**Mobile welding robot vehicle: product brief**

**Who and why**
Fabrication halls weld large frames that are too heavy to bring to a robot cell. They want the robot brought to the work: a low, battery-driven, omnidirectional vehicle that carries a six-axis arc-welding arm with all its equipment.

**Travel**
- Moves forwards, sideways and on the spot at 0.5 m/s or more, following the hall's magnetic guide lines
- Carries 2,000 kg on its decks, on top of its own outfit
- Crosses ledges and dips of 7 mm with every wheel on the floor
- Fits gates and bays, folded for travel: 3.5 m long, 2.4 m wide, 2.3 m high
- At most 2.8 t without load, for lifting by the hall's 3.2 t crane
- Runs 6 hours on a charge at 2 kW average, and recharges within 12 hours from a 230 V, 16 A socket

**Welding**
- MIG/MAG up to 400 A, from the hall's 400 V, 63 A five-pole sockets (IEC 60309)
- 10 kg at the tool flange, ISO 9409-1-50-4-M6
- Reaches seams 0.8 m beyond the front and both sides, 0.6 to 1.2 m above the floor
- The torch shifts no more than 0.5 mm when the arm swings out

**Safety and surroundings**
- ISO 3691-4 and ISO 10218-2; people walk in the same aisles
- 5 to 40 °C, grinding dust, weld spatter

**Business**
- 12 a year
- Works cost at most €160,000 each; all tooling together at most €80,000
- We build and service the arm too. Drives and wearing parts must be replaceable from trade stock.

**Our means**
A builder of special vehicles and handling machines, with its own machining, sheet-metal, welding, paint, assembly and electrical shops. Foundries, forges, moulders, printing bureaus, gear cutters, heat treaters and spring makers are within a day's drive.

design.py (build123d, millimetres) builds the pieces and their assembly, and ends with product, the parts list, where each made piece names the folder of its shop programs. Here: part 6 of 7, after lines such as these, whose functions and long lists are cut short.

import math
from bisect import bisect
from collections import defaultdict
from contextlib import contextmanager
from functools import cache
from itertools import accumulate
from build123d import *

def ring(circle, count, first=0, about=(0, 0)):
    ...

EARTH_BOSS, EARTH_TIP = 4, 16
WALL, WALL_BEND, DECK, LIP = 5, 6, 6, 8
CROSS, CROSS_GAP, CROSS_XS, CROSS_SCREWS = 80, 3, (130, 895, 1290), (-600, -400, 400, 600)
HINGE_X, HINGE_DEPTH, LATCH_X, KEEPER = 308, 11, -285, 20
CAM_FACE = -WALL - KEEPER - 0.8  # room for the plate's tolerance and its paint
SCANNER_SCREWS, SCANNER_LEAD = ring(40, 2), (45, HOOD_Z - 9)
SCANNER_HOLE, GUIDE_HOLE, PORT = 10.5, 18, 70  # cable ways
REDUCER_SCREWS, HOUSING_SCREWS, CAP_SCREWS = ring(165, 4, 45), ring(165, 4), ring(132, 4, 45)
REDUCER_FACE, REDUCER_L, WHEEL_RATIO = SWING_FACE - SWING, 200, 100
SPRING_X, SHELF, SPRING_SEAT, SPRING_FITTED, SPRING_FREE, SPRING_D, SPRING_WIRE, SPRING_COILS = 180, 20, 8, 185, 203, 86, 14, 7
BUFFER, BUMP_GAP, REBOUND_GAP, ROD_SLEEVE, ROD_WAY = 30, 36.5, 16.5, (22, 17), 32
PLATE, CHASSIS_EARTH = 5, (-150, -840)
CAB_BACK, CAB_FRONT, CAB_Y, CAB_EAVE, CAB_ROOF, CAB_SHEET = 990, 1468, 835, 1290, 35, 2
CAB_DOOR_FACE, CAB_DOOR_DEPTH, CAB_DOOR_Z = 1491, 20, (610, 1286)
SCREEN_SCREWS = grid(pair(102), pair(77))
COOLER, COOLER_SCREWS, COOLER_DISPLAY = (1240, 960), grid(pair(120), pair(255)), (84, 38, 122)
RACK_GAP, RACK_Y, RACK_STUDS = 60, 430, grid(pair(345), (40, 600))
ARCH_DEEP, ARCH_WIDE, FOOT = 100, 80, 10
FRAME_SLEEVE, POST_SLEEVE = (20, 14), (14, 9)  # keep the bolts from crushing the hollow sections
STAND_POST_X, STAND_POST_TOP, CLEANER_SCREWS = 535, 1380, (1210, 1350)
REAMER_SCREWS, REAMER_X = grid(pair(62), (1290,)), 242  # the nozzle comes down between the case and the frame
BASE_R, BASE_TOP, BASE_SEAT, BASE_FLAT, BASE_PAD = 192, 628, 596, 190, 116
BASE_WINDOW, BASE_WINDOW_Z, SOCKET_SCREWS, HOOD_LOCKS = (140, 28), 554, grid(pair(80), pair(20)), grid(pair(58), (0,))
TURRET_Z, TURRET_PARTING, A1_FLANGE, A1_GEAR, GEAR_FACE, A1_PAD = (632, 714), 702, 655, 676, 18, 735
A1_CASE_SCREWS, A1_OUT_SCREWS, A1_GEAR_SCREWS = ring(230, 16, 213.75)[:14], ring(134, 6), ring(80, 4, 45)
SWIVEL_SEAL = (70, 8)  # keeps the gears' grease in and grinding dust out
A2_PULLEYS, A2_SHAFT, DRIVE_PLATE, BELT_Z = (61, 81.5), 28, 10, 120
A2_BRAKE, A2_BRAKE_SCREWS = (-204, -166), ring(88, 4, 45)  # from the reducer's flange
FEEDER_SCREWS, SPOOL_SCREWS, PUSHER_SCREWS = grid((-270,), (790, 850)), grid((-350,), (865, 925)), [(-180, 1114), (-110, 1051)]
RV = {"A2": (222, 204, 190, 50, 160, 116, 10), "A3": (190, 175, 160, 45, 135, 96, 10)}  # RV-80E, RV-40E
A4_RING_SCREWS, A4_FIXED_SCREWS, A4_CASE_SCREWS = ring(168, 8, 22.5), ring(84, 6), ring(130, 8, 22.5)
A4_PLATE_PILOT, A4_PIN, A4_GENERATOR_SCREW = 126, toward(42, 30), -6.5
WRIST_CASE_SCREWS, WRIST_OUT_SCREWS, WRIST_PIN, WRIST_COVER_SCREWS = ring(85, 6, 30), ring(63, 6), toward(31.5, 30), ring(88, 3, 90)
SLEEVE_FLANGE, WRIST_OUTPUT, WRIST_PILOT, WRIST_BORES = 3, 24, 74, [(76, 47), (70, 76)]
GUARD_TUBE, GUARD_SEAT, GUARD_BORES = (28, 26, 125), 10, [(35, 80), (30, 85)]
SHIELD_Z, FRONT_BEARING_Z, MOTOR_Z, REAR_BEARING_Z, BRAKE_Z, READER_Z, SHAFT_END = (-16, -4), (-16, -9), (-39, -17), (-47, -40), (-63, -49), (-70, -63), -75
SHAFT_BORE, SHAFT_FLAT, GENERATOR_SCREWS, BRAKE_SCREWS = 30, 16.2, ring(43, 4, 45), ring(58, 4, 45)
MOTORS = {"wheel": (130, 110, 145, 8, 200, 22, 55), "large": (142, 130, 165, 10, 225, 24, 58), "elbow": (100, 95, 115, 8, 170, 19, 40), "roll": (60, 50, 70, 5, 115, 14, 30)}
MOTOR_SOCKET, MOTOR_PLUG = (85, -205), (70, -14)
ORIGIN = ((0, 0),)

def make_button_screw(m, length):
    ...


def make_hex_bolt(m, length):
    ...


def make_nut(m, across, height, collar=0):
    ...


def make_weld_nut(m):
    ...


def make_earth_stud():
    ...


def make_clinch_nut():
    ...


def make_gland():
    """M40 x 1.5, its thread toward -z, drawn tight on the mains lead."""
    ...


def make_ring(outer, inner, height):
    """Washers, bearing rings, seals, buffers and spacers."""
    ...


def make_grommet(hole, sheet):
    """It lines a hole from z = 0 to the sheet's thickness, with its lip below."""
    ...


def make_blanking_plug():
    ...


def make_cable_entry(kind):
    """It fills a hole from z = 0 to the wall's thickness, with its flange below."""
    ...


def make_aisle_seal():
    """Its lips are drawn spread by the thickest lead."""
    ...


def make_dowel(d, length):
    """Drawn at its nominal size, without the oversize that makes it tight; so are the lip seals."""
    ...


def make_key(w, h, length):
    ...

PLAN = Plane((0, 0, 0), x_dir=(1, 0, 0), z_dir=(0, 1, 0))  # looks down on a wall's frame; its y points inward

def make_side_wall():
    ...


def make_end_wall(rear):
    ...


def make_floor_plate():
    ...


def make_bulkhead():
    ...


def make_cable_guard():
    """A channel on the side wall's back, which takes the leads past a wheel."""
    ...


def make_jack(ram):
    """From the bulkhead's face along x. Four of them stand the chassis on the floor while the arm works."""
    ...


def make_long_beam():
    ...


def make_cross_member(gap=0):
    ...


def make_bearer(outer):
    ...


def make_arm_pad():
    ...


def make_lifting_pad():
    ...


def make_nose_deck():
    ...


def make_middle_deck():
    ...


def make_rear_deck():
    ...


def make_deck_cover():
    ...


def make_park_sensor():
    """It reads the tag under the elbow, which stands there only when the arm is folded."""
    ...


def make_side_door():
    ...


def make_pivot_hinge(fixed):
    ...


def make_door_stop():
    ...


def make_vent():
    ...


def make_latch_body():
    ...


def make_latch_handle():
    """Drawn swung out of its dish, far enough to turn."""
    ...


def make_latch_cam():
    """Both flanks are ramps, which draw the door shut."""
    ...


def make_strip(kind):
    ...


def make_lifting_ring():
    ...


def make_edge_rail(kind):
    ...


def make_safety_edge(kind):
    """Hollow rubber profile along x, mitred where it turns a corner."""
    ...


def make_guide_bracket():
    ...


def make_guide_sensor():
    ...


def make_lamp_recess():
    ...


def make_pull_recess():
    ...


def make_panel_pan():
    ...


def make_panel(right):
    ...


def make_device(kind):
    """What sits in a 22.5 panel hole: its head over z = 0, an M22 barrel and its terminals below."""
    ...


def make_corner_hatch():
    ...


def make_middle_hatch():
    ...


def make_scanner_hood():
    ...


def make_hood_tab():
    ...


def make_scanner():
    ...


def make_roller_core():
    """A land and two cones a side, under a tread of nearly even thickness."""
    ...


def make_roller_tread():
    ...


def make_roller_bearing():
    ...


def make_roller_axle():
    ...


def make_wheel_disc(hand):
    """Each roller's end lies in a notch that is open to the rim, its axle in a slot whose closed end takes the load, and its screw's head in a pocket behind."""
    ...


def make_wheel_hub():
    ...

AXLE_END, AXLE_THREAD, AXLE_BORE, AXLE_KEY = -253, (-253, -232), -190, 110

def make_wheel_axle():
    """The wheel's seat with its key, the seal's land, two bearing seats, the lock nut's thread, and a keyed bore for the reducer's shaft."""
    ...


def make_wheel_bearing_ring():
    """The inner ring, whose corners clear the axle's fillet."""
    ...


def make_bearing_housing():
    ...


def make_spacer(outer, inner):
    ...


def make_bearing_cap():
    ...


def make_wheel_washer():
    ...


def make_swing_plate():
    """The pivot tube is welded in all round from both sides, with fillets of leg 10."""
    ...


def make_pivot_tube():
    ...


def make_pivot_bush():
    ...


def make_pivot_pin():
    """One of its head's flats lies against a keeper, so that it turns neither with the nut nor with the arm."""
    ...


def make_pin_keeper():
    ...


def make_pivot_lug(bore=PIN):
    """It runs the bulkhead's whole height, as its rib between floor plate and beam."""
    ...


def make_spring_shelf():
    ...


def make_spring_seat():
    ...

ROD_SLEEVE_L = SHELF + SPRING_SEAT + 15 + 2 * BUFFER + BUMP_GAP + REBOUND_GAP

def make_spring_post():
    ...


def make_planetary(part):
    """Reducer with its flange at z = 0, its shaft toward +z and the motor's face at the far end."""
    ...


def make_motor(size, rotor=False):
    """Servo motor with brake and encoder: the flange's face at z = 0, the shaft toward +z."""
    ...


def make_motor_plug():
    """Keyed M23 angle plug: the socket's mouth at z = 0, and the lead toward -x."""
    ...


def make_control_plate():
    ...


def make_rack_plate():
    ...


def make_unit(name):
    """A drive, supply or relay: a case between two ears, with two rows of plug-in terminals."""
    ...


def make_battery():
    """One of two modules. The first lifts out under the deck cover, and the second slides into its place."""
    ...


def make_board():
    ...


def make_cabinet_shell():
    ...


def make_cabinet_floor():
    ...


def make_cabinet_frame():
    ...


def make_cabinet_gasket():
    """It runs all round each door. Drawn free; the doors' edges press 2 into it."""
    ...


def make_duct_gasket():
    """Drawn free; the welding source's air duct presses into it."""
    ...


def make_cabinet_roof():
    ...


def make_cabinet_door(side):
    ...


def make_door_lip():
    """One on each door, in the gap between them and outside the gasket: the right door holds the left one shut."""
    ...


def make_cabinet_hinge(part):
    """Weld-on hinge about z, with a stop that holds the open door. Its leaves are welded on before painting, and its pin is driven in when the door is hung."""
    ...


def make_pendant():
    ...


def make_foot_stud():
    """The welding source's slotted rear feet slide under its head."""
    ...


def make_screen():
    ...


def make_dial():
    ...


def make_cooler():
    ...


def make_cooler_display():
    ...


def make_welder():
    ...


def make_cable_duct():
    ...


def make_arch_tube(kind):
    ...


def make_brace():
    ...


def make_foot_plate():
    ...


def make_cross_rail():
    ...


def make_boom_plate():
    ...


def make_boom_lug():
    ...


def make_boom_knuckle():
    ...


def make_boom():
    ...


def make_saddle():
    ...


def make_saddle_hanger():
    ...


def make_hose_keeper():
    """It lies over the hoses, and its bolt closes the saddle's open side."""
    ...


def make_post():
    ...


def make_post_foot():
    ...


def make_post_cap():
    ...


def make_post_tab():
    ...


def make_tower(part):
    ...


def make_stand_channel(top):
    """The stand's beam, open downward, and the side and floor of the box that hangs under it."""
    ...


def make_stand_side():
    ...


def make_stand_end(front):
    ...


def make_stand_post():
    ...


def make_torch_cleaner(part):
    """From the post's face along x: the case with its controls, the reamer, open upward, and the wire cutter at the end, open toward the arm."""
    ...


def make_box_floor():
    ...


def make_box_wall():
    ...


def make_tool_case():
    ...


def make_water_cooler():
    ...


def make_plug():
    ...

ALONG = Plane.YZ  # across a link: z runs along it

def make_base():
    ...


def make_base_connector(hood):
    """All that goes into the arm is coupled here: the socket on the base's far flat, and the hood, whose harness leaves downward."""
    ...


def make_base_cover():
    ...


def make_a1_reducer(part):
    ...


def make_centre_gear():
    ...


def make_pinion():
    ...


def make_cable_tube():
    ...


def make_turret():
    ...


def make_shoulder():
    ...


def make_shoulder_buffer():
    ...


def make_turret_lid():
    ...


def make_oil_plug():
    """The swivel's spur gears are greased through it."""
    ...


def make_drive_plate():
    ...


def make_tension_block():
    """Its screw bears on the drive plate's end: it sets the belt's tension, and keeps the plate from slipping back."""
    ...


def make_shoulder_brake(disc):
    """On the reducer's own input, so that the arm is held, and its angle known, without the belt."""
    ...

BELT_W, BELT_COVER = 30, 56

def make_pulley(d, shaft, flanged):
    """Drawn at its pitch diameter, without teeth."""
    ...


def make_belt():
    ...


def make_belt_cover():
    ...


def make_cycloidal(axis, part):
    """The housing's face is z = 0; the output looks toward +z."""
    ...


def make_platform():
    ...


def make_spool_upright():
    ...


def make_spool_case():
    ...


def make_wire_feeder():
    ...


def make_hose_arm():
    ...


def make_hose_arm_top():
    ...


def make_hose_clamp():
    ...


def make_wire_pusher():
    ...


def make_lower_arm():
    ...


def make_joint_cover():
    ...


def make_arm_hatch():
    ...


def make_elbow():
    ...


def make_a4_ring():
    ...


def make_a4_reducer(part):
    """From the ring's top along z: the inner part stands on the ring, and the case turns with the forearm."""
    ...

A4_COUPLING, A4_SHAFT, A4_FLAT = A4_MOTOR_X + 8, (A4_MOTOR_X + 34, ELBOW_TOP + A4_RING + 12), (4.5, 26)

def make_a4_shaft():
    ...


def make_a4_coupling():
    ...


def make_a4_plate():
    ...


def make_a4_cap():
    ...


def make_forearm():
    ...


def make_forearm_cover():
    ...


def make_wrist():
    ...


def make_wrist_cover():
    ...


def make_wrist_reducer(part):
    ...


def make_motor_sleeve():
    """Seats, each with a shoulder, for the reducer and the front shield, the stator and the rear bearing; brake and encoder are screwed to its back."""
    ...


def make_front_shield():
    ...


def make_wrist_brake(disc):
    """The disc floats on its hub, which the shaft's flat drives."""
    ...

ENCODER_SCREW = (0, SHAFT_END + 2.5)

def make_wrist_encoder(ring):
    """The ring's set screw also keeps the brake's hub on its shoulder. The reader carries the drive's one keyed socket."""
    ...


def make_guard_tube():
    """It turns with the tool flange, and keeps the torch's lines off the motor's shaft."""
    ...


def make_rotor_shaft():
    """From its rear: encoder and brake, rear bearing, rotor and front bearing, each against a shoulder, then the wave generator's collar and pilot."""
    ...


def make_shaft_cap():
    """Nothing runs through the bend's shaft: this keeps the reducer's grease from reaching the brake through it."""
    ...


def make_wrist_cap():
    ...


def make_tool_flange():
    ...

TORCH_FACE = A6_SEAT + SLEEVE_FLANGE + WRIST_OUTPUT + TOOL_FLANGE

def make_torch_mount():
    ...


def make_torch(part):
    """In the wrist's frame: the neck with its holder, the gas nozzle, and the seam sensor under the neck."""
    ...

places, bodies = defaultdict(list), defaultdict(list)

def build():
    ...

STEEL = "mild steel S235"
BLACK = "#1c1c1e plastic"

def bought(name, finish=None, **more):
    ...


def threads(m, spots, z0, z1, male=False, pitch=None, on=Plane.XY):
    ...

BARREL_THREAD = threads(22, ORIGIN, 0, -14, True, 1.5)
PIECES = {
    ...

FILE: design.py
    "Latch handle": bought("key-locking quarter-turn swing handle latch with detent", "chrome", threads=threads(5, ORIGIN, CAM_FACE - 2.8, -12), grams=70),
    "Latch cam": bought("cam for a quarter-turn latch, 48 long, with lead-in ramps", "zinc steel", material=STEEL, grams=20),
    "Fixing nut": bought("panel nut M22 x 1.5", "zinc steel", threads=threads(22, ORIGIN, 0, 6, pitch=1.5), grams=12),
    "Lifting ring": bought("swivel lifting point M16, 1.5 t", "#c8323c paint", material="alloy steel 42CrMo4", threads=threads(16, ORIGIN, 0, -WALL - KEEPER, True), grams=900),
    "Side safety edge": bought("pressure-sensitive safety edge 56 x 78, 8k2, mitred side length", "#3c3c40 rubber", material="rubber EPDM", grams=2300),
    "End safety edge": bought("pressure-sensitive safety edge 56 x 78, 8k2, mitred end length", "#3c3c40 rubber", material="rubber EPDM", grams=1600),
    "Corner safety edge": bought("pressure-sensitive safety edge 56 x 78, 8k2, mitred corner length", "#3c3c40 rubber", material="rubber EPDM", grams=380),
    "Guide sensor": bought("magnetic guide sensor, 16 points, 24 V 2 W, CAN", BLACK, grams=350),
    "Laser scanner": bought("safety laser scanner 270 degrees, PL d, two OSSD outputs, 24 V 4 W", BLACK, threads=threads(4, SCANNER_SCREWS, -2, -12), grams=400),
    "Park sensor": bought("coded RFID safety sensor on a flanged stem, 24 V 1 W, 20 mm range, two OSSD outputs", BLACK, grams=200),
    "Park tag": bought("coded RFID tag 30 x 5", BLACK, material="ABS", grams=5),
    "Stop button": bought("emergency stop button 40 mm, 2 NC", "#d01820 plastic", threads=BARREL_THREAD, grams=70),
    "Amber lamp": bought("LED pilot lamp, amber, 24 V 0.5 W", "#ff9a14 plastic", threads=BARREL_THREAD, grams=30),
    "Amber selector": bought("illuminated selector switch", "#f0a020 plastic", threads=BARREL_THREAD, grams=50),
    "Selector": bought("selector switch", BLACK, threads=BARREL_THREAD, grams=50),
    "Key switch": bought("key switch", BLACK, threads=BARREL_THREAD, grams=70),
    "Socket": bought("charging inlet with spring lid, 230 V 16 A, IP54", "#1560d0 plastic", threads=BARREL_THREAD, grams=110),
    "Toggle switch": bought("toggle switch in 22 mm bush", "chrome", threads=BARREL_THREAD, grams=40),
    "Green button": bought("push button, green", "#0c7850 plastic", threads=BARREL_THREAD, grams=45),
    "White button": bought("push button, white", "#e8e8e0 plastic", threads=BARREL_THREAD, grams=45),
    "Red button": bought("push button, red", "#c01830 plastic", threads=BARREL_THREAD, grams=45),
    "Battery gauge": bought("battery gauge 48 V", BLACK, threads=BARREL_THREAD, grams=50),
    "Main switch": bought("battery main switch 48 V 200 A", BLACK, threads=BARREL_THREAD, grams=300),
    "Isolator": bought("door isolator 400 V 63 A with IP2X terminal shrouds", "#b83018 plastic", threads=BARREL_THREAD, grams=450),
    "Buffer": bought("hollow rubber buffer 50 x 30", "black rubber", material="rubber NR", grams=60),
    "Door buffer": bought("rubber door buffer 18 x 21", "black rubber", material="rubber EPDM", grams=6),
    "Shoulder buffer": bought("rubber buffer 25 x 25 with M6 stud", "black rubber", threads=threads(6, ORIGIN, 0, -10, True), grams=22),
    "Small grommet": bought("rubber grommet for a hole 10.5 x 5", "black rubber", material="rubber EPDM", grams=1),
    "Medium grommet": bought("rubber grommet for a hole 18 x 8", "black rubber", material="rubber EPDM", grams=2),
    "Hose entry": bought("split cable entry grommet IP54, hole 70, leads of 7, 10 and 16", "black rubber", material="rubber EPDM", grams=35),
    "Duct entry": bought("split cable entry grommet IP54, hole 70, leads of 8 and 13", "black rubber", material="rubber EPDM", grams=35),
    "Water entry": bought("split cable entry grommet IP54, hole 40, two hoses of 10", "black rubber", material="rubber EPDM", grams=15),
    "Signal entry": bought("split cable entry grommet IP54, hole 70, four leads", "black rubber", material="rubber EPDM", grams=35),
    "Harness entry": bought("split cable entry grommet IP54, hole 70, a sleeved harness of 46", "black rubber", material="rubber EPDM", grams=35),
    "Motor entry": bought("split cable entry grommet IP54, hole 40, a lead of 18", "black rubber", material="rubber EPDM", grams=15),
    "Blind entry": bought("split cable entry grommet IP54, hole 70, blind", "black rubber", material="rubber EPDM", grams=35),
    "Aisle seal": bought("lipped cable entry grommet for a slot 30 x 200", "black rubber", material="rubber EPDM", grams=55),
    "Plate grommet": bought("rubber grommet for a hole 70 x 5", "black rubber", material="rubber EPDM", grams=14),
    "Oil plug": bought("brass screw plug M12", "brass", threads=threads(12, ORIGIN, 0, -12, True), grams=14),
    "Roll coupling": bought("backlash-free metal bellows coupling 28 x 50, 10 N m, bores 14 keyed and 12 with a flat", "steel", threads=threads(4, [(0, -A4_COUPLING - 12)], 14, 7, on=PLAN) + threads(4, [(0, A4_SHAFT[0] + 12)], 14, 5, on=Plane.YZ), grams=150),
    "Dowel 10x30": bought("ISO2338 10x30"),
    "Dowel 10x24": bought("ISO2338 10x24"),
    "Dowel 12x40": bought("ISO2338 12x40"),
    "Pivot bush": bought("flanged self-lubricating bronze bush with graphite plugs, 30 x 36 x 40", "bronze", material="phosphor bronze", grams=135),
    "Wheel bearing outer ring": bought("ball bearing 6213-2RS, 65 x 120 x 23", "steel", grams=650),
    "Wheel bearing inner ring": bought("ball bearing 6213-2RS, 65 x 120 x 23", "steel", grams=350),
    "Axle lock nut": bought("self-locking bearing nut KMK 13, M65 x 2", "steel", threads=threads(65, ORIGIN, 0, 14, pitch=2), grams=230),
    "Axle seal": bought("lip seal 75 x 100 x 10", "black rubber", material="rubber NBR", grams=45),
    "Wheel key": bought("parallel key DIN 6885 A 18 x 11 x 110", "steel", grams=160),
    "Roller bearing": bought("needle and thrust bearing NKX 20 Z", "steel", grams=90),
    "Wheel reducer case": bought("planetary gearbox size 142, 100:1, 450 N m", BLACK, threads=threads(12, REDUCER_SCREWS, 0, -20) + threads(8, ring(145, 4, 45), -REDUCER_L, 20 - REDUCER_L), grams=11000),
    "Wheel reducer output": bought("planetary gearbox size 142, 100:1, 450 N m", "steel", grams=5000),
    "Wheel reducer input": bought("planetary gearbox size 142, 100:1, 450 N m", "steel", grams=1500),
    "Wheel motor": bought("brushless servo motor 48 V 1.5 kW, 4.8 N m, with encoder and 24 V 8 N m brake", BLACK, grams=6000),
    "Wheel motor rotor": bought("brushless servo motor 48 V 1.5 kW, 4.8 N m, with encoder and 24 V 8 N m brake", "steel", grams=2200),
    "Jack": bought("electric lifting cylinder, 15 kN, stroke 60, self-locking screw, servo motor 48 V 300 W with CAN drive, encoder, brake and end switches", "#30343a paint", grams=6500),
    "Jack ram": bought("electric lifting cylinder, 15 kN, stroke 60, self-locking screw, servo motor 48 V 300 W with CAN drive, encoder, brake and end switches", "steel", grams=2000),
    "Arm motor": bought("AC servo motor 400 V 3 kW, 9 N m, 4500 rpm, with absolute encoder and 24 V 14 N m brake", BLACK, threads=threads(23, [(0, MOTOR_SOCKET[0])], MOTOR_SOCKET[1], MOTOR_SOCKET[1] + 12, True, 1), grams=8500),
    "Arm motor rotor": bought("AC servo motor 400 V 3 kW, 9 N m, 4500 rpm, with absolute encoder and 24 V 14 N m brake", "steel", grams=3500),
    "Motor plug": bought("keyed M23 hybrid angle plug, 630 V 30 A", "chrome", threads=threads(23, ORIGIN, 10, 0, pitch=1), grams=160),
    "Elbow motor": bought("AC servo motor 400 V 1.5 kW, 4.5 N m, 4500 rpm, with absolute encoder and 24 V 7 N m brake", BLACK, grams=3700),
    "Elbow motor rotor": bought("AC servo motor 400 V 1.5 kW, 4.5 N m, 4500 rpm, with absolute encoder and 24 V 7 N m brake", "steel", grams=1300),
    "Roll motor": bought("AC servo motor 600 W, 1.9 N m, with absolute encoder and 24 V 2 N m brake", BLACK, grams=1400),
    "Roll motor rotor": bought("AC servo motor 600 W, 1.9 N m, with absolute encoder and 24 V 2 N m brake", "steel", grams=450),
    "Spring rod, thread lock": bought("ISO4017 M16x200", "zinc steel"),
    "Washer M16": bought("large washer ISO 7093, 17 x 50 x 3", "zinc steel", material=STEEL, grams=40),
    "Hardened washer M10": bought("ISO7089 M10", "zinc steel"),
    "Hardened washer M16": bought("ISO7089 M16", "zinc steel"),
    "Nut M24, thread lock": bought("ISO4032 M24", "zinc steel"),
    "Weld nut M8": bought("flanged weld nut ISO 21670 M8", "steel", material=STEEL, threads=threads(8, ORIGIN, 0, 10), grams=11),
    "Weld nut M10": bought("flanged weld nut ISO 21670 M10", "steel", material=STEEL, threads=threads(10, ORIGIN, 0, 13), grams=20),
    "Clinch nut M4": bought("CLINCH M4", "zinc steel"),
    "Lock nut M6": bought("ISO7040 M6", "zinc steel"),
    "Earth stud": bought("weld-on earth boss 30 with M6 stud", "copper", material=STEEL, threads=threads(6, ORIGIN, EARTH_TIP, EARTH_BOSS, True), grams=25),
    "Earth lug": bought("ring terminal M6, 10 mm2", "copper", grams=1),
    "Rack stud": bought("weld-on standoff 25 x 60, tapped M6", "steel", material=STEEL, threads=threads(6, ORIGIN, RACK_GAP, RACK_GAP - 20), grams=220),
    "Foot stud": bought("headed weld stud 8 x 7", "steel", material=STEEL, grams=6),
    "Mains gland": bought("cable gland M40 x 1.5 with strain relief and lock nut", BLACK, threads=threads(40, ORIGIN, 0, -13, True, 1.5), grams=70),
    "Gland nut": bought("lock nut M40 x 1.5", BLACK, threads=threads(40, ORIGIN, 0, 7, pitch=1.5), grams=12),
    "Cabinet gasket": bought("self-adhesive EPDM foam strip 10 x 5", "black rubber", material="foam", grams=50),
    "Duct gasket": bought("self-adhesive EPDM foam frame 122 x 272, of strip 10 x 5", "black rubber", material="foam", grams=6),
    "Swivel seal": bought("lip seal 54 x 70 x 8", "black rubber", material="rubber NBR", grams=20),
    "Shaft cap": bought("rubber sealing cap 30 x 6", "black rubber", material="rubber NBR", grams=6),
    "Guard seal": bought("lip seal 28 x 35 x 4", "black rubber", material="rubber NBR", grams=3),
    "Arm grommet": bought("split rubber cable bush for a hole of 44", "black rubber", material="rubber EPDM", grams=8),
    "Forearm grommet": bought("split rubber cable bush for a hole of 20", "black rubber", material="rubber EPDM", grams=2),
    "Blanking plug": bought("rubber blanking plug for a hole of 6.6", "black rubber", material="rubber EPDM", grams=1),
    "Wrist grommet": bought("split rubber cable bush for a hole of 14", "black rubber", material="rubber EPDM", grams=1),
    "Lock nut M5": bought("ISO7040 M5", "zinc steel"),
    "Lock nut M12": bought("ISO7040 M12", "zinc steel"),
    "Lock nut M16": bought("ISO7040 M16", "zinc steel"),
    "Battery": bought("LiFePO4 battery module 48 V 150 Ah with BMS, protection and thermistors", "#30343a paint", grams=75000),
    "Wheel drive": bought("servo drive 48 V 40 A, 110 A peak, CAN, STO", "#8a8e92 plastic", grams=1800),
    "Charger": bought("battery charger 230 V to 48 V 30 A", "#8a8e92 plastic", grams=4000),
    "Main contactor": bought("power distribution unit 48 V: two contactors 250 A with 24 V coils, four branch fuses 63 A", "#8a8e92 plastic", grams=1600),
    "Vehicle controller": bought("vehicle controller 24 V 15 W, CAN, with gyroscope", "#8a8e92 plastic", grams=1200),
    "DC converter": bought("DC converter 48 V to 24 V 500 W", "#8a8e92 plastic", grams=1300),
    "Radio receiver": bought("remote control receiver 24 V 3 W", "#8a8e92 plastic", grams=300),
    "Main fuse": bought("fuse 200 A 80 V in its holder", "#8a8e92 plastic", grams=300),
    "Control fuses": bought("fuse block 80 V: 16 A for the converter, 40 A for the charger", "#8a8e92 plastic", grams=200),
    "Safety relay": bought("two-channel safety relay 24 V 4 W, six force-guided contacts 6 A", "#8a8e92 plastic", grams=350),
    "Safety controller": bought("programmable safety controller 24 V 6 W, PL e, 32 inputs, 8 safe outputs", "#8a8e92 plastic", grams=400),
    "Edge evaluator": bought("evaluation unit for eight 8k2 safety edges, 24 V 3 W, two OSSD outputs", "#8a8e92 plastic", grams=300),
    "Arm drive": bought("servo drive 400 V 9 A, STO, with brake output", "#8a8e92 plastic", grams=2700),
    "Robot controller": bought("robot controller 24 V 60 W with safety unit", "#8a8e92 plastic", grams=4500),
    "Power supply": bought("power supply 400 V to 24 V 20 A", "#8a8e92 plastic", grams=1500),
    "Mains contactor": bought("contactor 400 V 63 A, 24 V coil, with mirror and auxiliary contacts", "#8a8e92 plastic", grams=900),
    "Circuit breaker": bought("circuit breaker 3-pole 400 V 40 A", "#8a8e92 plastic", grams=400),
    "Drive breaker": bought("circuit breaker 3-pole 400 V 16 A", "#8a8e92 plastic", grams=400),
    "Mains monitor": bought("fused three-phase voltage monitoring relay 400 V with force-guided contacts", "#8a8e92 plastic", grams=300),
    "Branch breakers": bought("row of circuit breakers: 3-pole 6 A, and two 230 V 6 A with residual current trip", "#8a8e92 plastic", grams=800),
    "Board spacer": bought("brass spacer 6 x 3.2 x 10", "brass", grams=2),
    "Cover spacer": bought("steel spacer 14 x 6.4 x 54.5", "zinc steel", grams=50),
    "Cabinet cooler": bought("wall-mounted cabinet cooler 230 V 360 W, 280 x 550", "#d2d2c8 paint", threads=threads(6, COOLER_SCREWS, 0, 14), grams=13000),
    "Cooler display": bought("wall-mounted cabinet cooler 230 V 360 W, 280 x 550", BLACK, grams=40),
    "Welding source": bought("MIG/MAG welding power source 400 V, 400 A, with fan and air ducts", "#a01820 paint", grams=38000),
    "Touch screen": bought("7 inch touch panel 24 V 8 W", "#303a40 plastic", threads=threads(4, SCREEN_SCREWS, 0, 9), grams=900),
    "Teach pendant": bought("teach pendant 24 V 10 W with three-position enabling switch and stop button", "#24262a plastic", grams=1300),
    "Pendant socket": bought("keyed 17-pole panel socket with its plug, IP65", BLACK, threads=BARREL_THREAD, grams=120),
    "Torch cleaner": bought("control box of a torch cleaning station, 24 V 10 W", "#b4b6a4 paint", threads=threads(8, [(0, z) for z in CLEANER_SCREWS], 0, 16, on=Plane.YZ) + threads(6, REAMER_SCREWS, 205, 191, on=Plane.YZ), grams=7000),
    "Torch reamer": bought("electric nozzle reamer with wire cutter, 24 V 120 W", "#2c2624 paint", grams=4000),
    "Signal tower": bought("signal tower 70 mm, 24 V 6 W, three lamps and buzzer", BLACK, grams=350),
    "Tower ring": bought("signal tower 70 mm, 24 V 6 W, three lamps and buzzer", BLACK, grams=25),
    "Green tower lens": bought("signal tower 70 mm, 24 V 6 W, three lamps and buzzer", "#0c4a50 plastic", grams=60),
    "Amber tower lens": bought("signal tower 70 mm, 24 V 6 W, three lamps and buzzer", "#f07810 plastic", grams=60),
    "Red tower lens": bought("signal tower 70 mm, 24 V 6 W, three lamps and buzzer", "#b01030 plastic", grams=60),
    "A1 reducer case": bought("hollow cycloidal reducer RV-100C, 36.75:1, with angular contact main bearings and seals", "blackened steel", grams=8000),
    "A1 reducer output": bought("hollow cycloidal reducer RV-100C, 36.75:1, with angular contact main bearings and seals", "steel", threads=threads(12, A1_OUT_SCREWS, BASE_SEAT, BASE_SEAT + 22), grams=9500),
    "A1 reducer input": bought("hollow cycloidal reducer RV-100C, 36.75:1, with angular contact main bearings and seals", "steel", threads=threads(6, A1_GEAR_SCREWS, A1_GEAR, A1_GEAR - 16), grams=1500),
    "A2 reducer case": bought("cycloidal reducer RV-80E, 81:1, pulley input, with angular contact main bearings and seals", "blackened steel", threads=threads(6, A2_BRAKE_SCREWS, A2_BRAKE[1], A2_BRAKE[1] + 12), grams=8000),
    "A2 reducer output": bought("cycloidal reducer RV-80E, 81:1, pulley input, with angular contact main bearings and seals", "steel", threads=threads(10, ring(RV["A2"][5], 8, 22.5), 31, 11), grams=7000),
    "A2 reducer input": bought("cycloidal reducer RV-80E, 81:1, pulley input, with angular contact main bearings and seals", "steel", grams=2000),
    "Shoulder brake": bought("spring-applied brake 24 V 20 W, 16 N m, with hollow-shaft encoder", "blackened steel", grams=1500),
    "Shoulder brake disc": bought("spring-applied brake 24 V 20 W, 16 N m, with hollow-shaft encoder", "steel", grams=350),
    "A3 reducer case": bought("cycloidal reducer RV-40E, 101:1, with angular contact main bearings and seals", "blackened steel", grams=4200),
    "A3 reducer output": bought("cycloidal reducer RV-40E, 101:1, with angular contact main bearings and seals", "steel", threads=threads(10, ring(RV["A3"][5], 8, 22.5), 31, 11), grams=4300),
    "A3 reducer input": bought("cycloidal reducer RV-40E, 101:1, with angular contact main bearings and seals", "steel", grams=800),
    "A4 reducer case": bought("strain wave reducer size 32, 50:1, with crossed roller bearing and seal", "steel", grams=1600),
    "A4 reducer hub": bought("strain wave reducer size 32, 50:1, with crossed roller bearing and seal", "steel", threads=threads(8, A4_FIXED_SCREWS, -3, 15), grams=1400),
    "A4 wave generator": bought("strain wave reducer size 32, 50:1, with crossed roller bearing and seal", "steel", threads=threads(4, [(0, A4_GENERATOR_SCREW)], 15, 5, on=Plane.YZ), grams=200),
    "A5 reducer case": bought("large-bore strain wave reducer size 25, 93 x 35, 80:1, with crossed roller bearing and seal", "steel", grams=280),
    "A5 reducer output": bought("large-bore strain wave reducer size 25, 93 x 35, 80:1, with crossed roller bearing and seal", "steel", threads=threads(5, WRIST_OUT_SCREWS, WRIST_OUTPUT, WRIST_OUTPUT - 11), grams=480),
    "A5 wave generator": bought("large-bore strain wave reducer size 25, 93 x 35, 80:1, with crossed roller bearing and seal", "steel", grams=70),
    "A6 reducer case": bought("large-bore strain wave reducer size 25, 93 x 35, 50:1, with crossed roller bearing and seal", "steel", grams=280),
    "A6 reducer output": bought("large-bore strain wave reducer size 25, 93 x 35, 50:1, with crossed roller bearing and seal", "steel", threads=threads(5, WRIST_OUT_SCREWS, WRIST_OUTPUT, WRIST_OUTPUT - 11), grams=480),
    "A6 wave generator": bought("large-bore strain wave reducer size 25, 93 x 35, 50:1, with crossed roller bearing and seal", "steel", grams=70),
    "Rotor bearing outer ring": bought("ball bearing 6807-2Z C3, 35 x 47 x 7", "steel", grams=17),
    "Rotor bearing inner ring": bought("ball bearing 6807-2Z C3, 35 x 47 x 7", "steel", grams=12),
    "Front bearing outer ring": bought("ball bearing 6808-2RZ C3, 40 x 52 x 7", "steel", grams=19),
    "Front bearing inner ring": bought("ball bearing 6808-2RZ C3, 40 x 52 x 7", "steel", grams=14),
    "Wrist encoder reader": bought("hollow multi-turn absolute ring encoder 5 V, 19 bit, with battery-free 16 bit turn counter", "green plastic", grams=25),
    "Wrist encoder ring": bought("hollow multi-turn absolute ring encoder 5 V, 19 bit, with battery-free 16 bit turn counter", "steel", threads=threads(3, [ENCODER_SCREW], 21, SHAFT_FLAT, on=Plane.YZ), grams=40),
    "Wrist brake magnet": bought("spring-applied hollow brake 24 V 6 W, 1.2 N m", "blackened steel", grams=170),
    "Wrist brake disc": bought("spring-applied hollow brake 24 V 6 W, 1.2 N m", "steel", grams=40),
    "Wrist motor stator": bought("frameless servo motor 70 x 22, bore 38, 400 W, 0.75 N m", "copper", grams=290),
    "Wrist motor rotor": bought("frameless servo motor 70 x 22, bore 38, 400 W, 0.75 N m", "steel", grams=100),
    "Motor pulley": bought("timing pulley HTD 8M-30, 24 teeth, keyed", "steel", threads=threads(6, [(0, -BELT_W / 2)], A2_PULLEYS[0] / 2, 12, on=PLAN), grams=600),
    "Reducer pulley": bought("timing pulley HTD 8M-30, 32 teeth, keyed, without flanges", "steel", threads=threads(6, [(0, -BELT_W / 2)], A2_PULLEYS[1] / 2, 14, on=PLAN), grams=1100),
    "Toothed belt": bought("toothed belt HTD 840-8M-30, 8 mm pitch", "black rubber", material="rubber CR", grams=140),
    "Wire feeder": bought("four-roll wire feeder 42 V 100 W with gas valve", "#9a9c98 paint", threads=threads(8, FEEDER_SCREWS, 0, 16), grams=4500),
    "Wire spool": bought("wire spool 300 mm, 15 kg, in its case", BLACK, threads=threads(8, SPOOL_SCREWS, 0, -16), grams=17000),
    "Hose clamp": bought("hose package holder with central connector", "#a8a49c paint", grams=1600),
    "Wire pusher": bought("auxiliary wire drive 24 V 40 W", "#c84038 paint", threads=threads(6, PUSHER_SCREWS, 0, -14), grams=1200),
    "Collision mount": bought("torch collision mount with switch, ISO 9409-1-50-4-M6", "#b8b8b8 paint", threads=threads(30, ORIGIN, 40, 22, pitch=1.5), grams=700),
    "Torch neck": bought("water-cooled robot welding torch 500 A with seam sensor", BLACK, threads=threads(30, ORIGIN, TORCH_FACE + 40, TORCH_FACE + 24, True, 1.5, ALONG), grams=900),
    "Gas nozzle": bought("water-cooled robot welding torch 500 A with seam sensor", "#b0a090 paint", grams=150),
    "Seam sensor": bought("water-cooled robot welding torch 500 A with seam sensor", "#3a3a3c paint", grams=350),
    "Tool case": bought("hard case for the remote control", "#24262a plastic", grams=4000),
    "Water cooler": bought("torch water cooler 230 V 150 W", "#141414 paint", grams=12000),
    "Mains plug": bought("plug IEC 60309 400 V 63 A, five poles", "#a01828 plastic", grams=700),
    "Base socket": bought("keyed modular panel socket IP65: six motor modules 630 V 30 A, signals, 400 A welding pin, gas and water couplings", "#8a8e92 paint", threads=threads(6, HOOD_LOCKS, 8, -8), grams=500),
    "Base plug": bought("keyed modular plug IP65 in a screw-locking hood with side entry", "#8a8e92 paint", grams=900),
    "Button screw M4x6, thread lock": bought("ISO7380 M4x6", "stainless steel"),
    "Button screw M4x10, thread lock": bought("ISO7380 M4x10", "stainless steel"),
    "Button screw M5x8, thread lock": bought("ISO7380 M5x8", "stainless steel"),
    "Button screw M5x10, thread lock": bought("ISO7380 M5x10", "stainless steel"),
    "Button screw M5x12, thread lock": bought("ISO7380 M5x12", "stainless steel"),
    "Button screw M6x10, thread lock": bought("ISO7380 M6x10", "stainless steel"),
    "Button screw M6x12, thread lock": bought("ISO7380 M6x12", "stainless steel"),
    "Button screw M6x20, thread lock": bought("ISO7380 M6x20", "stainless steel"),
    "Cap screw M3x16": bought("ISO4762 M3x16", "zinc steel"),
    "Cap screw M3x16, thread lock": bought("ISO4762 M3x16", "zinc steel"),
    "Cap screw M3x30": bought("ISO4762 M3x30", "zinc steel"),
    "Cap screw M4x12": bought("ISO4762 M4x12", "zinc steel"),
    "Cap screw M4x25": bought("ISO4762 M4x25", "zinc steel"),
    "Cap screw M4x30": bought("ISO4762 M4x30", "zinc steel"),
    "Cap screw M5x12": bought("ISO4762 M5x12", "zinc steel"),
    "Cap screw M5x14": bought("ISO4762 M5x14", "zinc steel"),
    "Cap screw M5x20, thread lock": bought("ISO4762 M5x20", "zinc steel"),
    "Cap screw M5x22": bought("ISO4762 M5x22", "zinc steel"),
    "Cap screw M5x45": bought("ISO4762 M5x45", "zinc steel"),
    "Cap screw M6x16": bought("ISO4762 M6x16", "zinc steel"),
    "Cap screw M6x16, thread lock": bought("ISO4762 M6x16", "zinc steel"),
    "Cap screw M6x20": bought("ISO4762 M6x20", "zinc steel"),
    "Cap screw M6x25": bought("ISO4762 M6x25", "zinc steel"),
    "Cap screw M6x40": bought("ISO4762 M6x40", "zinc steel"),
    "Cap screw M6x60": bought("ISO4762 M6x60", "zinc steel"),
    "Cap screw M6x65": bought("ISO4762 M6x65", "zinc steel"),
    "Cap screw M8x20, thread lock": bought("ISO4762 M8x20", "zinc steel"),
    "Cap screw M8x25": bought("ISO4762 M8x25", "zinc steel"),
    "Cap screw M8x30": bought("ISO4762 M8x30", "zinc steel"),
    "Cap screw M8x30, thread lock": bought("ISO4762 M8x30", "zinc steel"),
    "Cap screw M8x35": bought("ISO4762 M8x35", "zinc steel"),
    "Cap screw M8x70": bought("ISO4762 M8x70", "zinc steel"),
    "Cap screw M10x20, thread lock": bought("ISO4762 M10x20", "zinc steel"),
    "Cap screw M10x25": bought("ISO4762 M10x25", "zinc steel"),
    "Cap screw M10x30": bought("ISO4762 M10x30", "zinc steel"),
    "Cap screw M10x30, thread lock": bought("ISO4762 M10x30", "zinc steel"),

    "Cap screw M10x35": bought("ISO4762 M10x35", "blackened steel"),  # class 12.9 at 40 kN: eight hold 2780 N m at the shoulder by friction alone
    "Cap screw M12x40": bought("ISO4762 M12x40", "zinc steel"),
    "Cap screw M12x40, thread lock": bought("ISO4762 M12x40", "zinc steel"),
    "Cap screw M12x45": bought("ISO4762 M12x45", "zinc steel"),
    "Cap screw M12x65": bought("ISO4762 M12x65", "zinc steel"),
    "Cap screw M16x45, thread lock": bought("ISO4762 M16x45", "zinc steel"),
    "Cap screw M16x50": bought("ISO4762 M16x50", "zinc steel"),
    "Countersunk screw M6x25": bought("ISO10642 M6x25", "stainless steel"),
    "Countersunk screw M6x30, thread lock": bought("ISO10642 M6x30", "stainless steel"),
    "Countersunk screw M8x35, thread lock": bought("ISO10642 M8x35", "stainless steel"),
    "Hex bolt M6x40, thread lock": bought("ISO4017 M6x40", "zinc steel"),
    "Hex bolt M8x60, thread lock": bought("ISO4017 M8x60", "zinc steel"),
    "Cover screw M5x10, thread lock": bought("ISO7380 M5x10", "blackened steel"),
    "Hex bolt M12x130": bought("ISO4017 M12x130", "zinc steel"),
    "Hex bolt M16x120": bought("ISO4017 M16x120", "zinc steel"),
    "Set screw M3x4, thread lock": bought("ISO4026 M3x4"),
    "Set screw M4x6, thread lock": bought("ISO4026 M4x6"),
    "Set screw M4x10, thread lock": bought("ISO4026 M4x10"),
    "Set screw M6x8, thread lock": bought("ISO4026 M6x8"),
    "Set screw M8x10, thread lock": bought("ISO4026 M8x10"),
}

if __name__ == "__main__":
    build()
    assembly = Compound(children=[
        *[at * make_floor_plate() for at in places["Floor plate"]],  # Floor plate
        *[at * make_long_beam() for at in places["Long beam"]],  # Long beam
        *[at * make_bearer(False) for at in places["Pad bearer"]],  # Pad bearer
        *[at * make_bearer(True) for at in places["Outer bearer"]],  # Outer bearer
        *[at * make_arm_pad() for at in places["Arm pad"]],  # Arm pad
        *[at * make_spring_post() for at in places["Spring post"]],  # Spring post
        *[at * make_cross_member() for at in places["Cross member"]],  # Cross member
        *[at * make_cross_member(CROSS_GAP) for at in places["Rear cross member"]],  # Rear cross member
        *[at * make_side_wall() for at in places["Side wall"]],  # Side wall
        *[at * make_end_wall(False) for at in places["Front wall"]],  # Front wall
        *[at * make_end_wall(True) for at in places["Rear wall"]],  # Rear wall
        *[at * make_lifting_pad() for at in places["Lifting pad"]],  # Lifting pad
        *[at * make_door_stop() for at in places["Door stop"]],  # Door stop
        *[at * make_side_door() for at in places["Side door"]],  # Side door
        *[at * make_rear_deck() for at in places["Rear deck"]],  # Rear deck
        *[at * make_guide_bracket() for at in places["Guide bracket"]],  # Guide bracket
        *[at * make_cabinet_floor() for at in places["Cabinet floor"]],  # Cabinet floor
        *[at * make_door_lip() for at in places["Door lip"]],  # Door lip
        *[at * make_hood_tab() for at in places["Hood tab"]],  # Hood tab
        *[at * make_panel_pan() for at in places["Panel pan"]],  # Panel pan
        *[at * make_corner_hatch() for at in places["Corner hatch"]],  # Corner hatch
        *[at * make_middle_hatch() for at in places["Middle hatch"]],  # Middle hatch
        *[at * make_scanner_hood() for at in places["Scanner hood"]],  # Scanner hood
        *[at * make_edge_rail("side") for at in places["Side rail"]],  # Side rail
        *[at * make_edge_rail("end") for at in places["End rail"]],  # End rail
        *[at * make_edge_rail("corner") for at in places["Corner rail"]],  # Corner rail
        *[at * make_cabinet_shell() for at in places["Cabinet shell"]],  # Cabinet shell
        *[at * make_cabinet_frame() for at in places["Cabinet frame"]],  # Cabinet frame
        *[at * make_cabinet_roof() for at in places["Cabinet roof"]],  # Cabinet roof
        *[at * make_cabinet_door("left") for at in places["Left cabinet door"]],  # Left cabinet door
        *[at * make_cabinet_door("right") for at in places["Right cabinet door"]],  # Right cabinet door
        *[at * make_cable_duct() for at in places["Cable duct"]],  # Cable duct
        *[at * make_cable_guard() for at in places["Cable guard"]],  # Cable guard
        *[at * make_nose_deck() for at in places["Nose deck"]],  # Nose deck
        *[at * make_middle_deck() for at in places["Middle deck"]],  # Middle deck
        *[at * make_deck_cover() for at in places["Deck cover"]],  # Deck cover
        *[at * make_strip("long") for at in places["Long strip"]],  # Long strip
        *[at * make_strip("short") for at in places["Short strip"]],  # Short strip
        *[at * make_strip("rear") for at in places["Rear strip"]],  # Rear strip
        *[at * make_bulkhead() for at in places["Bulkhead"]],  # Bulkhead
        *[at * make_pivot_lug() for at in places["Pivot lug"]],  # Pivot lug
        *[at * make_pin_keeper() for at in places["Pin keeper"]],  # Pin keeper
        *[at * make_lamp_recess() for at in places["Lamp recess"]],  # Lamp recess
        *[at * make_pull_recess() for at in places["Pull recess"]],  # Pull recess
        *[at * make_panel(False) for at in places["Left panel"]],  # Left panel
        *[at * make_panel(True) for at in places["Right panel"]],  # Right panel
        *[at * make_dial() for at in places["Status dial"]],  # Status dial
        *[at * make_box_floor() for at in places["Box floor"]],  # Box floor
        *[at * make_box_wall() for at in places["Box wall"]],  # Box wall
        *[at * make_control_plate() for at in places["Control plate"]],  # Control plate
        *[at * make_rack_plate() for at in places["Rack plate"]],  # Rack plate
        *[at * make_board() for at in places["Output board"]],  # Output board
        *[at * make_swing_plate() for at in places["Swing plate"]],  # Swing plate
        *[at * make_pivot_tube() for at in places["Pivot tube"]],  # Pivot tube
        *[at * make_spring_shelf() for at in places["Spring shelf"]],  # Spring shelf
        *[at * make_spring_seat() for at in places["Spring seat"]],  # Spring seat
        *[at * make_ring(*ROD_SLEEVE, ROD_SLEEVE_L) for at in places["Rod sleeve"]],  # Rod sleeve
        *[at * make_bearing_housing() for at in places["Bearing housing"]],  # Bearing housing
        *[at * make_bearing_cap() for at in places["Bearing cap"]],  # Bearing cap
        *[at * make_spacer(78, 65.2) for at in places["Inner spacer"]],  # Inner spacer
        *[at * make_spacer(119.8, 108) for at in places["Outer spacer"]],  # Outer spacer
        *[at * make_wheel_axle() for at in places["Wheel axle"]],  # Wheel axle
        *[at * make_wheel_hub() for at in places["Wheel hub"]],  # Wheel hub
        *[at * make_wheel_washer() for at in places["Wheel washer"]],  # Wheel washer
        *[at * make_wheel_disc(1) for at in places["Left wheel disc"]],  # Left wheel disc
        *[at * make_wheel_disc(-1) for at in places["Right wheel disc"]],  # Right wheel disc
        *[at * make_roller_core() for at in places["Roller core"]],  # Roller core
        *[at * make_roller_tread() for at in places["Roller tread"]],  # Roller tread
        *[at * make_roller_axle() for at in places["Roller axle"]],  # Roller axle
        *[at * make_pivot_pin() for at in places["Pivot pin"]],  # Pivot pin
        *[at * make_ring(SPRING_D, SPRING_D - 2 * SPRING_WIRE, SPRING_FITTED) for at in places["Suspension spring"]],  # Suspension spring
        *[at * make_foot_plate() for at in places["Foot plate"]],  # Foot plate
        *[at * make_arch_tube("upright") for at in places["Frame upright"]],  # Frame upright
        *[at * make_arch_tube("knee") for at in places["Frame knee"]],  # Frame knee
        *[at * make_arch_tube("top") for at in places["Frame top"]],  # Frame top
        *[at * make_brace() for at in places["Frame brace"]],  # Frame brace
        *[at * make_cross_rail() for at in places["Cross rail"]],  # Cross rail
        *[at * make_ring(*FRAME_SLEEVE, ARCH_DEEP) for at in places["Frame sleeve"]],  # Frame sleeve
        *[at * make_boom_plate() for at in places["Boom plate"]],  # Boom plate
        *[at * make_boom_lug() for at in places["Boom lug"]],  # Boom lug
        *[at * make_boom_knuckle() for at in places["Boom knuckle"]],  # Boom knuckle
        *[at * make_boom() for at in places["Boom"]],  # Boom
        *[at * make_saddle_hanger() for at in places["Saddle hanger"]],  # Saddle hanger
        *[at * make_saddle() for at in places["Hose saddle"]],  # Hose saddle
        *[at * make_hose_keeper() for at in places["Hose keeper"]],  # Hose keeper
        *[at * make_post_foot() for at in places["Post foot"]],  # Post foot
        *[at * make_post() for at in places["Signal post"]],  # Signal post
        *[at * make_post_cap() for at in places["Post cap"]],  # Post cap
        *[at * make_post_tab() for at in places["Post tab"]],  # Post tab
        *[at * make_stand_channel(True) for at in places["Stand beam"]],  # Stand beam
        *[at * make_stand_channel(False) for at in places["Stand box"]],  # Stand box
        *[at * make_stand_side() for at in places["Stand side"]],  # Stand side
        *[at * make_stand_end(True) for at in places["Stand front"]],  # Stand front
        *[at * make_stand_end(False) for at in places["Stand back"]],  # Stand back
        *[at * make_stand_post() for at in places["Stand post"]],  # Stand post
        *[at * make_ring(*POST_SLEEVE, 60) for at in places["Post sleeve"]],  # Post sleeve
        *[at * make_drive_plate() for at in places["Drive plate"]],  # Drive plate
        *[at * make_tension_block() for at in places["Tension block"]],  # Tension block
        *[at * make_platform() for at in places["Feeder platform"]],  # Feeder platform
        *[at * make_spool_upright() for at in places["Spool upright"]],  # Spool upright
        *[at * make_hose_arm() for at in places["Hose arm"]],  # Hose arm
        *[at * make_hose_arm_top() for at in places["Hose arm top"]],  # Hose arm top
        *[at * make_base() for at in places["Arm base"]],  # Arm base
        *[at * make_turret() for at in places["Turret"]],  # Turret
        *[at * make_shoulder() for at in places["Shoulder housing"]],  # Shoulder housing
        *[at * make_lower_arm() for at in places["Lower arm"]],  # Lower arm
        *[at * make_elbow() for at in places["Elbow housing"]],  # Elbow housing
        *[at * make_forearm() for at in places["Forearm"]],  # Forearm
        *[at * make_wrist() for at in places["Wrist housing"]],  # Wrist housing
        *[at * make_turret_lid() for at in places["Turret lid"]],  # Turret lid
        *[at * make_base_cover() for at in places["Base cover"]],  # Base cover
        *[at * make_belt_cover() for at in places["Belt cover"]],  # Belt cover
        *[at * make_joint_cover() for at in places["Joint cover"]],  # Joint cover
        *[at * make_arm_hatch() for at in places["Arm hatch"]],  # Arm hatch
        *[at * make_forearm_cover() for at in places["Forearm cover"]],  # Forearm cover
        *[at * make_wrist_cover() for at in places["Wrist cover"]],  # Wrist cover
        *[at * make_centre_gear() for at in places["Centre gear"]],  # Centre gear
        *[at * make_pinion() for at in places["Pinion"]],  # Pinion
        *[at * make_cable_tube() for at in places["Cable tube"]],  # Cable tube
        *[at * make_a4_ring() for at in places["Roll ring"]],  # Roll ring
        *[at * make_a4_shaft() for at in places["Roll shaft"]],  # Roll shaft
        *[at * make_a4_plate() for at in places["Roll motor plate"]],  # Roll motor plate
        *[at * make_a4_cap() for at in places["Roll motor cap"]],  # Roll motor cap
        *[at * make_rotor_shaft() for at in places["Rotor shaft"]],  # Rotor shaft
        *[at * make_motor_sleeve() for at in places["Motor sleeve"]],  # Motor sleeve
        *[at * make_front_shield() for at in places["Front shield"]],  # Front shield
        *[at * make_guard_tube() for at in places["Guard tube"]],  # Guard tube
        *[at * make_wrist_cap() for at in places["Wrist cap"]],  # Wrist cap
        *[at * make_tool_flange() for at in places["Tool flange"]],  # Tool flange
        *[at * make_pivot_hinge(True) for at in places["Pivot hinge pin"]],  # Pivot hinge pin
        *[at * make_pivot_hinge(False) for at in places["Pivot hinge eye"]],  # Pivot hinge eye
        *[at * make_cabinet_hinge("pin") for at in places["Cabinet hinge pin"]],  # Cabinet hinge pin
        *[at * make_cabinet_hinge("eye") for at in places["Cabinet hinge eye"]],  # Cabinet hinge eye
        *[at * make_cabinet_hinge("fork") for at in places["Cabinet hinge fork"]],  # Cabinet hinge fork
        *[at * make_vent() for at in places["Vent"]],  # Vent
        *[at * make_latch_body() for at in places["Latch body"]],  # Latch body
        *[at * make_latch_handle() for at in places["Latch handle"]],  # Latch handle
        *[at * make_latch_cam() for at in places["Latch cam"]],  # Latch cam
        *[at * make_nut(22, 27, 6) for at in places["Fixing nut"]],  # Fixing nut
        *[at * make_lifting_ring() for at in places["Lifting ring"]],  # Lifting ring
        *[at * make_safety_edge("side") for at in places["Side safety edge"]],  # Side safety edge
        *[at * make_safety_edge("end") for at in places["End safety edge"]],  # End safety edge
        *[at * make_safety_edge("corner") for at in places["Corner safety edge"]],  # Corner safety edge
        *[at * make_guide_sensor() for at in places["Guide sensor"]],  # Guide sensor
        *[at * make_scanner() for at in places["Laser scanner"]],  # Laser scanner
        *[at * make_park_sensor() for at in places["Park sensor"]],  # Park sensor
        *[at * make_ring(30, 5, 5) for at in places["Park tag"]],  # Park tag
        *[at * make_device("stop") for at in places["Stop button"]],  # Stop button
        *[at * make_device("lamp") for at in places["Amber lamp"]],  # Amber lamp
        *[at * make_device("selector") for at in places["Amber selector"]],  # Amber selector
        *[at * make_device("selector") for at in places["Selector"]],  # Selector
        *[at * make_device("selector") for at in places["Key switch"]],  # Key switch
        *[at * make_device("socket") for at in places["Socket"]],  # Socket
        *[at * make_device("toggle") for at in places["Toggle switch"]],  # Toggle switch
        *[at * make_device("button") for at in places["Green button"]],  # Green button
        *[at * make_device("button") for at in places["White button"]],  # White button
        *[at * make_device("button") for at in places["Red button"]],  # Red button
        *[at * make_device("gauge") for at in places["Battery gauge"]],  # Battery gauge
        *[at * make_device("main") for at in places["Main switch"]],  # Main switch
        *[at * make_device("isolator") for at in places["Isolator"]],  # Isolator
        *[at * make_ring(50, 22.4, BUFFER) for at in places["Buffer"]],  # Buffer
        *[at * make_ring(18, 6, CAB_DOOR_FACE - CAB_SHEET - CAB_FRONT) for at in places["Door buffer"]],  # Door buffer
        *[at * make_shoulder_buffer() for at in places["Shoulder buffer"]],  # Shoulder buffer
        *[at * make_grommet(SCANNER_HOLE, WALL) for at in places["Small grommet"]],  # Small grommet
        *[at * make_grommet(GUIDE_HOLE, WALL + 3) for at in places["Medium grommet"]],  # Medium grommet
        *[at * make_cable_entry("Hose") for at in places["Hose entry"]],  # Hose entry
        *[at * make_cable_entry("Duct") for at in places["Duct entry"]],  # Duct entry
        *[at * make_cable_entry("Water") for at in places["Water entry"]],  # Water entry
        *[at * make_cable_entry("Signal") for at in places["Signal entry"]],  # Signal entry
        *[at * make_cable_entry("Harness") for at in places["Harness entry"]],  # Harness entry
        *[at * make_cable_entry("Motor") for at in places["Motor entry"]],  # Motor entry
        *[at * make_cable_entry("Blind") for at in places["Blind entry"]],  # Blind entry
        *[at * make_aisle_seal() for at in places["Aisle seal"]],  # Aisle seal
        *[at * make_grommet(PORT, PLATE) for at in places["Plate grommet"]],  # Plate grommet
        *[at * make_oil_plug() for at in places["Oil plug"]],  # Oil plug
        *[at * make_a4_coupling() for at in places["Roll coupling"]],  # Roll coupling
        *[at * make_dowel(10, 30) for at in places["Dowel 10x30"]],  # Dowel 10x30
        *[at * make_dowel(10, 24) for at in places["Dowel 10x24"]],  # Dowel 10x24
        *[at * make_dowel(12, 40) for at in places["Dowel 12x40"]],  # Dowel 12x40
        *[at * make_pivot_bush() for at in places["Pivot bush"]],  # Pivot bush
        *[at * make_ring(120, 88.2, 23) for at in places["Wheel bearing outer ring"]],  # Wheel bearing outer ring
        *[at * make_wheel_bearing_ring() for at in places["Wheel bearing inner ring"]],  # Wheel bearing inner ring
        *[at * make_ring(85, 65, 14) for at in places["Axle lock nut"]],  # Axle lock nut
        *[at * make_ring(100, 75, 10) for at in places["Axle seal"]],  # Axle seal
        *[at * make_key(18, 11, AXLE_KEY) for at in places["Wheel key"]],  # Wheel key
        *[at * make_roller_bearing() for at in places["Roller bearing"]],  # Roller bearing
        *[at * make_planetary("case") for at in places["Wheel reducer case"]],  # Wheel reducer case
        *[at * make_planetary("output") for at in places["Wheel reducer output"]],  # Wheel reducer output
        *[at * make_planetary("input") for at in places["Wheel reducer input"]],  # Wheel reducer input
        *[at * make_motor("wheel") for at in places["Wheel motor"]],  # Wheel motor
        *[at * make_motor("wheel", True) for at in places["Wheel motor rotor"]],  # Wheel motor rotor
        *[at * make_jack(False) for at in places["Jack"]],  # Jack
        *[at * make_jack(True) for at in places["Jack ram"]],  # Jack ram
        *[at * make_motor("large") for at in places["Arm motor"]],  # Arm motor
        *[at * make_motor("large", True) for at in places["Arm motor rotor"]],  # Arm motor rotor
        *[at * make_motor_plug() for at in places["Motor plug"]],  # Motor plug
        *[at * make_motor("elbow") for at in places["Elbow motor"]],  # Elbow motor
        *[at * make_motor("elbow", True) for at in places["Elbow motor rotor"]],  # Elbow motor rotor
        *[at * make_motor("roll") for at in places["Roll motor"]],  # Roll motor
        *[at * make_motor("roll", True) for at in places["Roll motor rotor"]],  # Roll motor rotor
        *[at * make_hex_bolt(16, 200) for at in places["Spring rod, thread lock"]],  # Spring rod, thread lock
        *[at * make_ring(50, 17, 3) for at in places["Washer M16"]],  # Washer M16
        *[at * make_ring(20, 10.5, 2) for at in places["Hardened washer M10"]],  # Hardened washer M10
        *[at * make_ring(30, 17, 3) for at in places["Hardened washer M16"]],  # Hardened washer M16
        *[at * make_nut(24, 36, 21.5) for at in places["Nut M24, thread lock"]],  # Nut M24, thread lock
        *[at * make_weld_nut(8) for at in places["Weld nut M8"]],  # Weld nut M8
        *[at * make_weld_nut(10) for at in places["Weld nut M10"]],  # Weld nut M10
        *[at * make_clinch_nut() for at in places["Clinch nut M4"]],  # Clinch nut M4
        *[at * make_nut(6, 10, 5.2, 1.8) for at in places["Lock nut M6"]],  # Lock nut M6
        *[at * make_earth_stud() for at in places["Earth stud"]],  # Earth stud
        *[at * make_ring(12, 6.4, 1.5) for at in places["Earth lug"]],  # Earth lug
        *[at * make_ring(25, 6, RACK_GAP) for at in places["Rack stud"]],  # Rack stud
        *[at * make_foot_stud() for at in places["Foot stud"]],  # Foot stud
        *[at * make_gland() for at in places["Mains gland"]],  # Mains gland
        *[at * make_nut(40, 50, 7) for at in places["Gland nut"]],  # Gland nut
        *[at * make_cabinet_gasket() for at in places["Cabinet gasket"]],  # Cabinet gasket
        *[at * make_duct_gasket() for at in places["Duct gasket"]],  # Duct gasket
        *[at * make_ring(SWIVEL_SEAL[0], 54, SWIVEL_SEAL[1]) for at in places["Swivel seal"]],  # Swivel seal
        *[at * make_shaft_cap() for at in places["Shaft cap"]],  # Shaft cap
        *[at * make_ring(GUARD_BORES[0][0], GUARD_TUBE[0], 4) for at in places["Guard seal"]],  # Guard seal
        *[at * make_ring(44.4, 30, 7) for at in places["Arm grommet"]],  # Arm grommet
        *[at * make_ring(20.4, 8, 6) for at in places["Forearm grommet"]],  # Forearm grommet
        *[at * make_blanking_plug() for at in places["Blanking plug"]],  # Blanking plug
        *[at * make_ring(14.4, 7.4, 6) for at in places["Wrist grommet"]],  # Wrist grommet
        *[at * make_nut(5, 8, 4.7, 1.5) for at in places["Lock nut M5"]],  # Lock nut M5
        *[at * make_nut(12, 18, 10.8, 3.6) for at in places["Lock nut M12"]],  # Lock nut M12
        *[at * make_nut(16, 24, 14.8, 4.8) for at in places["Lock nut M16"]],  # Lock nut M16
        *[at * make_battery() for at in places["Battery"]],  # Battery
        *[at * make_unit("Wheel drive") for at in places["Wheel drive"]],  # Wheel drive
        *[at * make_unit("Charger") for at in places["Charger"]],  # Charger
        *[at * make_unit("Main contactor") for at in places["Main contactor"]],  # Main contactor
        *[at * make_unit("Vehicle controller") for at in places["Vehicle controller"]],  # Vehicle controller
        *[at * make_unit("DC converter") for at in places["DC converter"]],  # DC converter
        *[at * make_unit("Radio receiver") for at in places["Radio receiver"]],  # Radio receiver
        *[at * make_unit("Main fuse") for at in places["Main fuse"]],  # Main fuse
        *[at * make_unit("Control fuses") for at in places["Control fuses"]],  # Control fuses
        *[at * make_unit("Safety relay") for at in places["Safety relay"]],  # Safety relay
        *[at * make_unit("Safety controller") for at in places["Safety controller"]],  # Safety controller
        *[at * make_unit("Edge evaluator") for at in places["Edge evaluator"]],  # Edge evaluator
        *[at * make_unit("Arm drive") for at in places["Arm drive"]],  # Arm drive
        *[at * make_unit("Robot controller") for at in places["Robot controller"]],  # Robot controller
        *[at * make_unit("Power supply") for at in places["Power supply"]],  # Power supply
        *[at * make_unit("Mains contactor") for at in places["Mains contactor"]],  # Mains contactor
        *[at * make_unit("Circuit breaker") for at in places["Circuit breaker"]],  # Circuit breaker
        *[at * make_unit("Drive breaker") for at in places["Drive breaker"]],  # Drive breaker
        *[at * make_unit("Mains monitor") for at in places["Mains monitor"]],  # Mains monitor
        *[at * make_unit("Branch breakers") for at in places["Branch breakers"]],  # Branch breakers
        *[at * make_ring(6, 3.2, 10) for at in places["Board spacer"]],  # Board spacer
        *[at * make_ring(14, 6.4, BELT_COVER - 1.5) for at in places["Cover spacer"]],  # Cover spacer
        *[at * make_cooler() for at in places["Cabinet cooler"]],  # Cabinet cooler
        *[at * make_cooler_display() for at in places["Cooler display"]],  # Cooler display
        *[at * make_welder() for at in places["Welding source"]],  # Welding source
        *[at * make_screen() for at in places["Touch screen"]],  # Touch screen
        *[at * make_pendant() for at in places["Teach pendant"]],  # Teach pendant
        *[at * make_device("plug") for at in places["Pendant socket"]],  # Pendant socket
        *[at * make_torch_cleaner("case") for at in places["Torch cleaner"]],  # Torch cleaner
        *[at * make_torch_cleaner("head") for at in places["Torch reamer"]],  # Torch reamer
        *[at * make_tower("base") for at in places["Signal tower"]],  # Signal tower
        *[at * make_tower("ring") for at in places["Tower ring"]],  # Tower ring
        *[at * make_tower("lens") for at in places["Green tower lens"]],  # Green tower lens
        *[at * make_tower("lens") for at in places["Amber tower lens"]],  # Amber tower lens
        *[at * make_tower("lens") for at in places["Red tower lens"]],  # Red tower lens
        *[at * make_a1_reducer("case") for at in places["A1 reducer case"]],  # A1 reducer case
        *[at * make_a1_reducer("output") for at in places["A1 reducer output"]],  # A1 reducer output
        *[at * make_a1_reducer("input") for at in places["A1 reducer input"]],  # A1 reducer input
        *[at * make_cycloidal("A2", "case") for at in places["A2 reducer case"]],  # A2 reducer case
        *[at * make_cycloidal("A2", "output") for at in places["A2 reducer output"]],  # A2 reducer output
        *[at * make_cycloidal("A2", "input") for at in places["A2 reducer input"]],  # A2 reducer input
        *[at * make_shoulder_brake(False) for at in places["Shoulder brake"]],  # Shoulder brake
        *[at * make_shoulder_brake(True) for at in places["Shoulder brake disc"]],  # Shoulder brake disc
        *[at * make_cycloidal("A3", "case") for at in places["A3 reducer case"]],  # A3 reducer case
        *[at * make_cycloidal("A3", "output") for at in places["A3 reducer output"]],  # A3 reducer output
        *[at * make_cycloidal("A3", "input") for at in places["A3 reducer input"]],  # A3 reducer input
        *[at * make_a4_reducer("case") for at in places["A4 reducer case"]],  # A4 reducer case
        *[at * make_a4_reducer("fixed") for at in places["A4 reducer hub"]],  # A4 reducer hub
        *[at * make_a4_reducer("input") for at in places["A4 wave generator"]],  # A4 wave generator
        *[at * make_wrist_reducer("case") for at in places["A5 reducer case"]],  # A5 reducer case
        *[at * make_wrist_reducer("output") for at in places["A5 reducer output"]],  # A5 reducer output
        *[at * make_wrist_reducer("input") for at in places["A5 wave generator"]],  # A5 wave generator
        *[at * make_wrist_reducer("case") for at in places["A6 reducer case"]],  # A6 reducer case
        *[at * make_wrist_reducer("output") for at in places["A6 reducer output"]],  # A6 reducer output
        *[at * make_wrist_reducer("input") for at in places["A6 wave generator"]],  # A6 wave generator
        *[at * make_ring(47, 41.2, 7) for at in places["Rotor bearing outer ring"]],  # Rotor bearing outer ring
        *[at * make_ring(41, 35, 7) for at in places["Rotor bearing inner ring"]],  # Rotor bearing inner ring
        *[at * make_ring(52, 46.2, 7) for at in places["Front bearing outer ring"]],  # Front bearing outer ring
        *[at * make_ring(46, 40, 7) for at in places["Front bearing inner ring"]],  # Front bearing inner ring
        *[at * make_wrist_encoder(False) for at in places["Wrist encoder reader"]],  # Wrist encoder reader
        *[at * make_wrist_encoder(True) for at in places["Wrist encoder ring"]],  # Wrist encoder ring
        *[at * make_wrist_brake(False) for at in places["Wrist brake magnet"]],  # Wrist brake magnet
        *[at * make_wrist_brake(True) for at in places["Wrist brake disc"]],  # Wrist brake disc
        *[at * make_ring(69.95, 48, MOTOR_Z[1] - MOTOR_Z[0]) for at in places["Wrist motor stator"]],  # Wrist motor stator
        *[at * make_ring(47, 38.04, MOTOR_Z[1] - MOTOR_Z[0]) for at in places["Wrist motor rotor"]],  # Wrist motor rotor
        *[at * make_pulley(A2_PULLEYS[0], MOTORS["large"][5], True) for at in places["Motor pulley"]],  # Motor pulley
        *[at * make_pulley(A2_PULLEYS[1], A2_SHAFT, False) for at in places["Reducer pulley"]],  # Reducer pulley
        *[at * make_belt() for at in places["Toothed belt"]],  # Toothed belt
        *[at * make_wire_feeder() for at in places["Wire feeder"]],  # Wire feeder
        *[at * make_spool_case() for at in places["Wire spool"]],  # Wire spool
        *[at * make_hose_clamp() for at in places["Hose clamp"]],  # Hose clamp
        *[at * make_wire_pusher() for at in places["Wire pusher"]],  # Wire pusher
        *[at * make_torch_mount() for at in places["Collision mount"]],  # Collision mount
        *[at * make_torch("neck") for at in places["Torch neck"]],  # Torch neck
        *[at * make_torch("nozzle") for at in places["Gas nozzle"]],  # Gas nozzle
        *[at * make_torch("sensor") for at in places["Seam sensor"]],  # Seam sensor
        *[at * make_tool_case() for at in places["Tool case"]],  # Tool case
        *[at * make_water_cooler() for at in places["Water cooler"]],  # Water cooler
        *[at * make_plug() for at in places["Mains plug"]],  # Mains plug
        *[at * make_base_connector(False) for at in places["Base socket"]],  # Base socket
        *[at * make_base_connector(True) for at in places["Base plug"]],  # Base plug
        *[at * make_button_screw(4, 6) for at in places["Button screw M4x6, thread lock"]],  # Button screw M4x6, thread lock
        *[at * make_button_screw(4, 10) for at in places["Button screw M4x10, thread lock"]],  # Button screw M4x10, thread lock
        *[at * make_button_screw(5, 8) for at in places["Button screw M5x8, thread lock"]],  # Button screw M5x8, thread lock
        *[at * make_button_screw(5, 10) for at in places["Button screw M5x10, thread lock"]],  # Button screw M5x10, thread lock
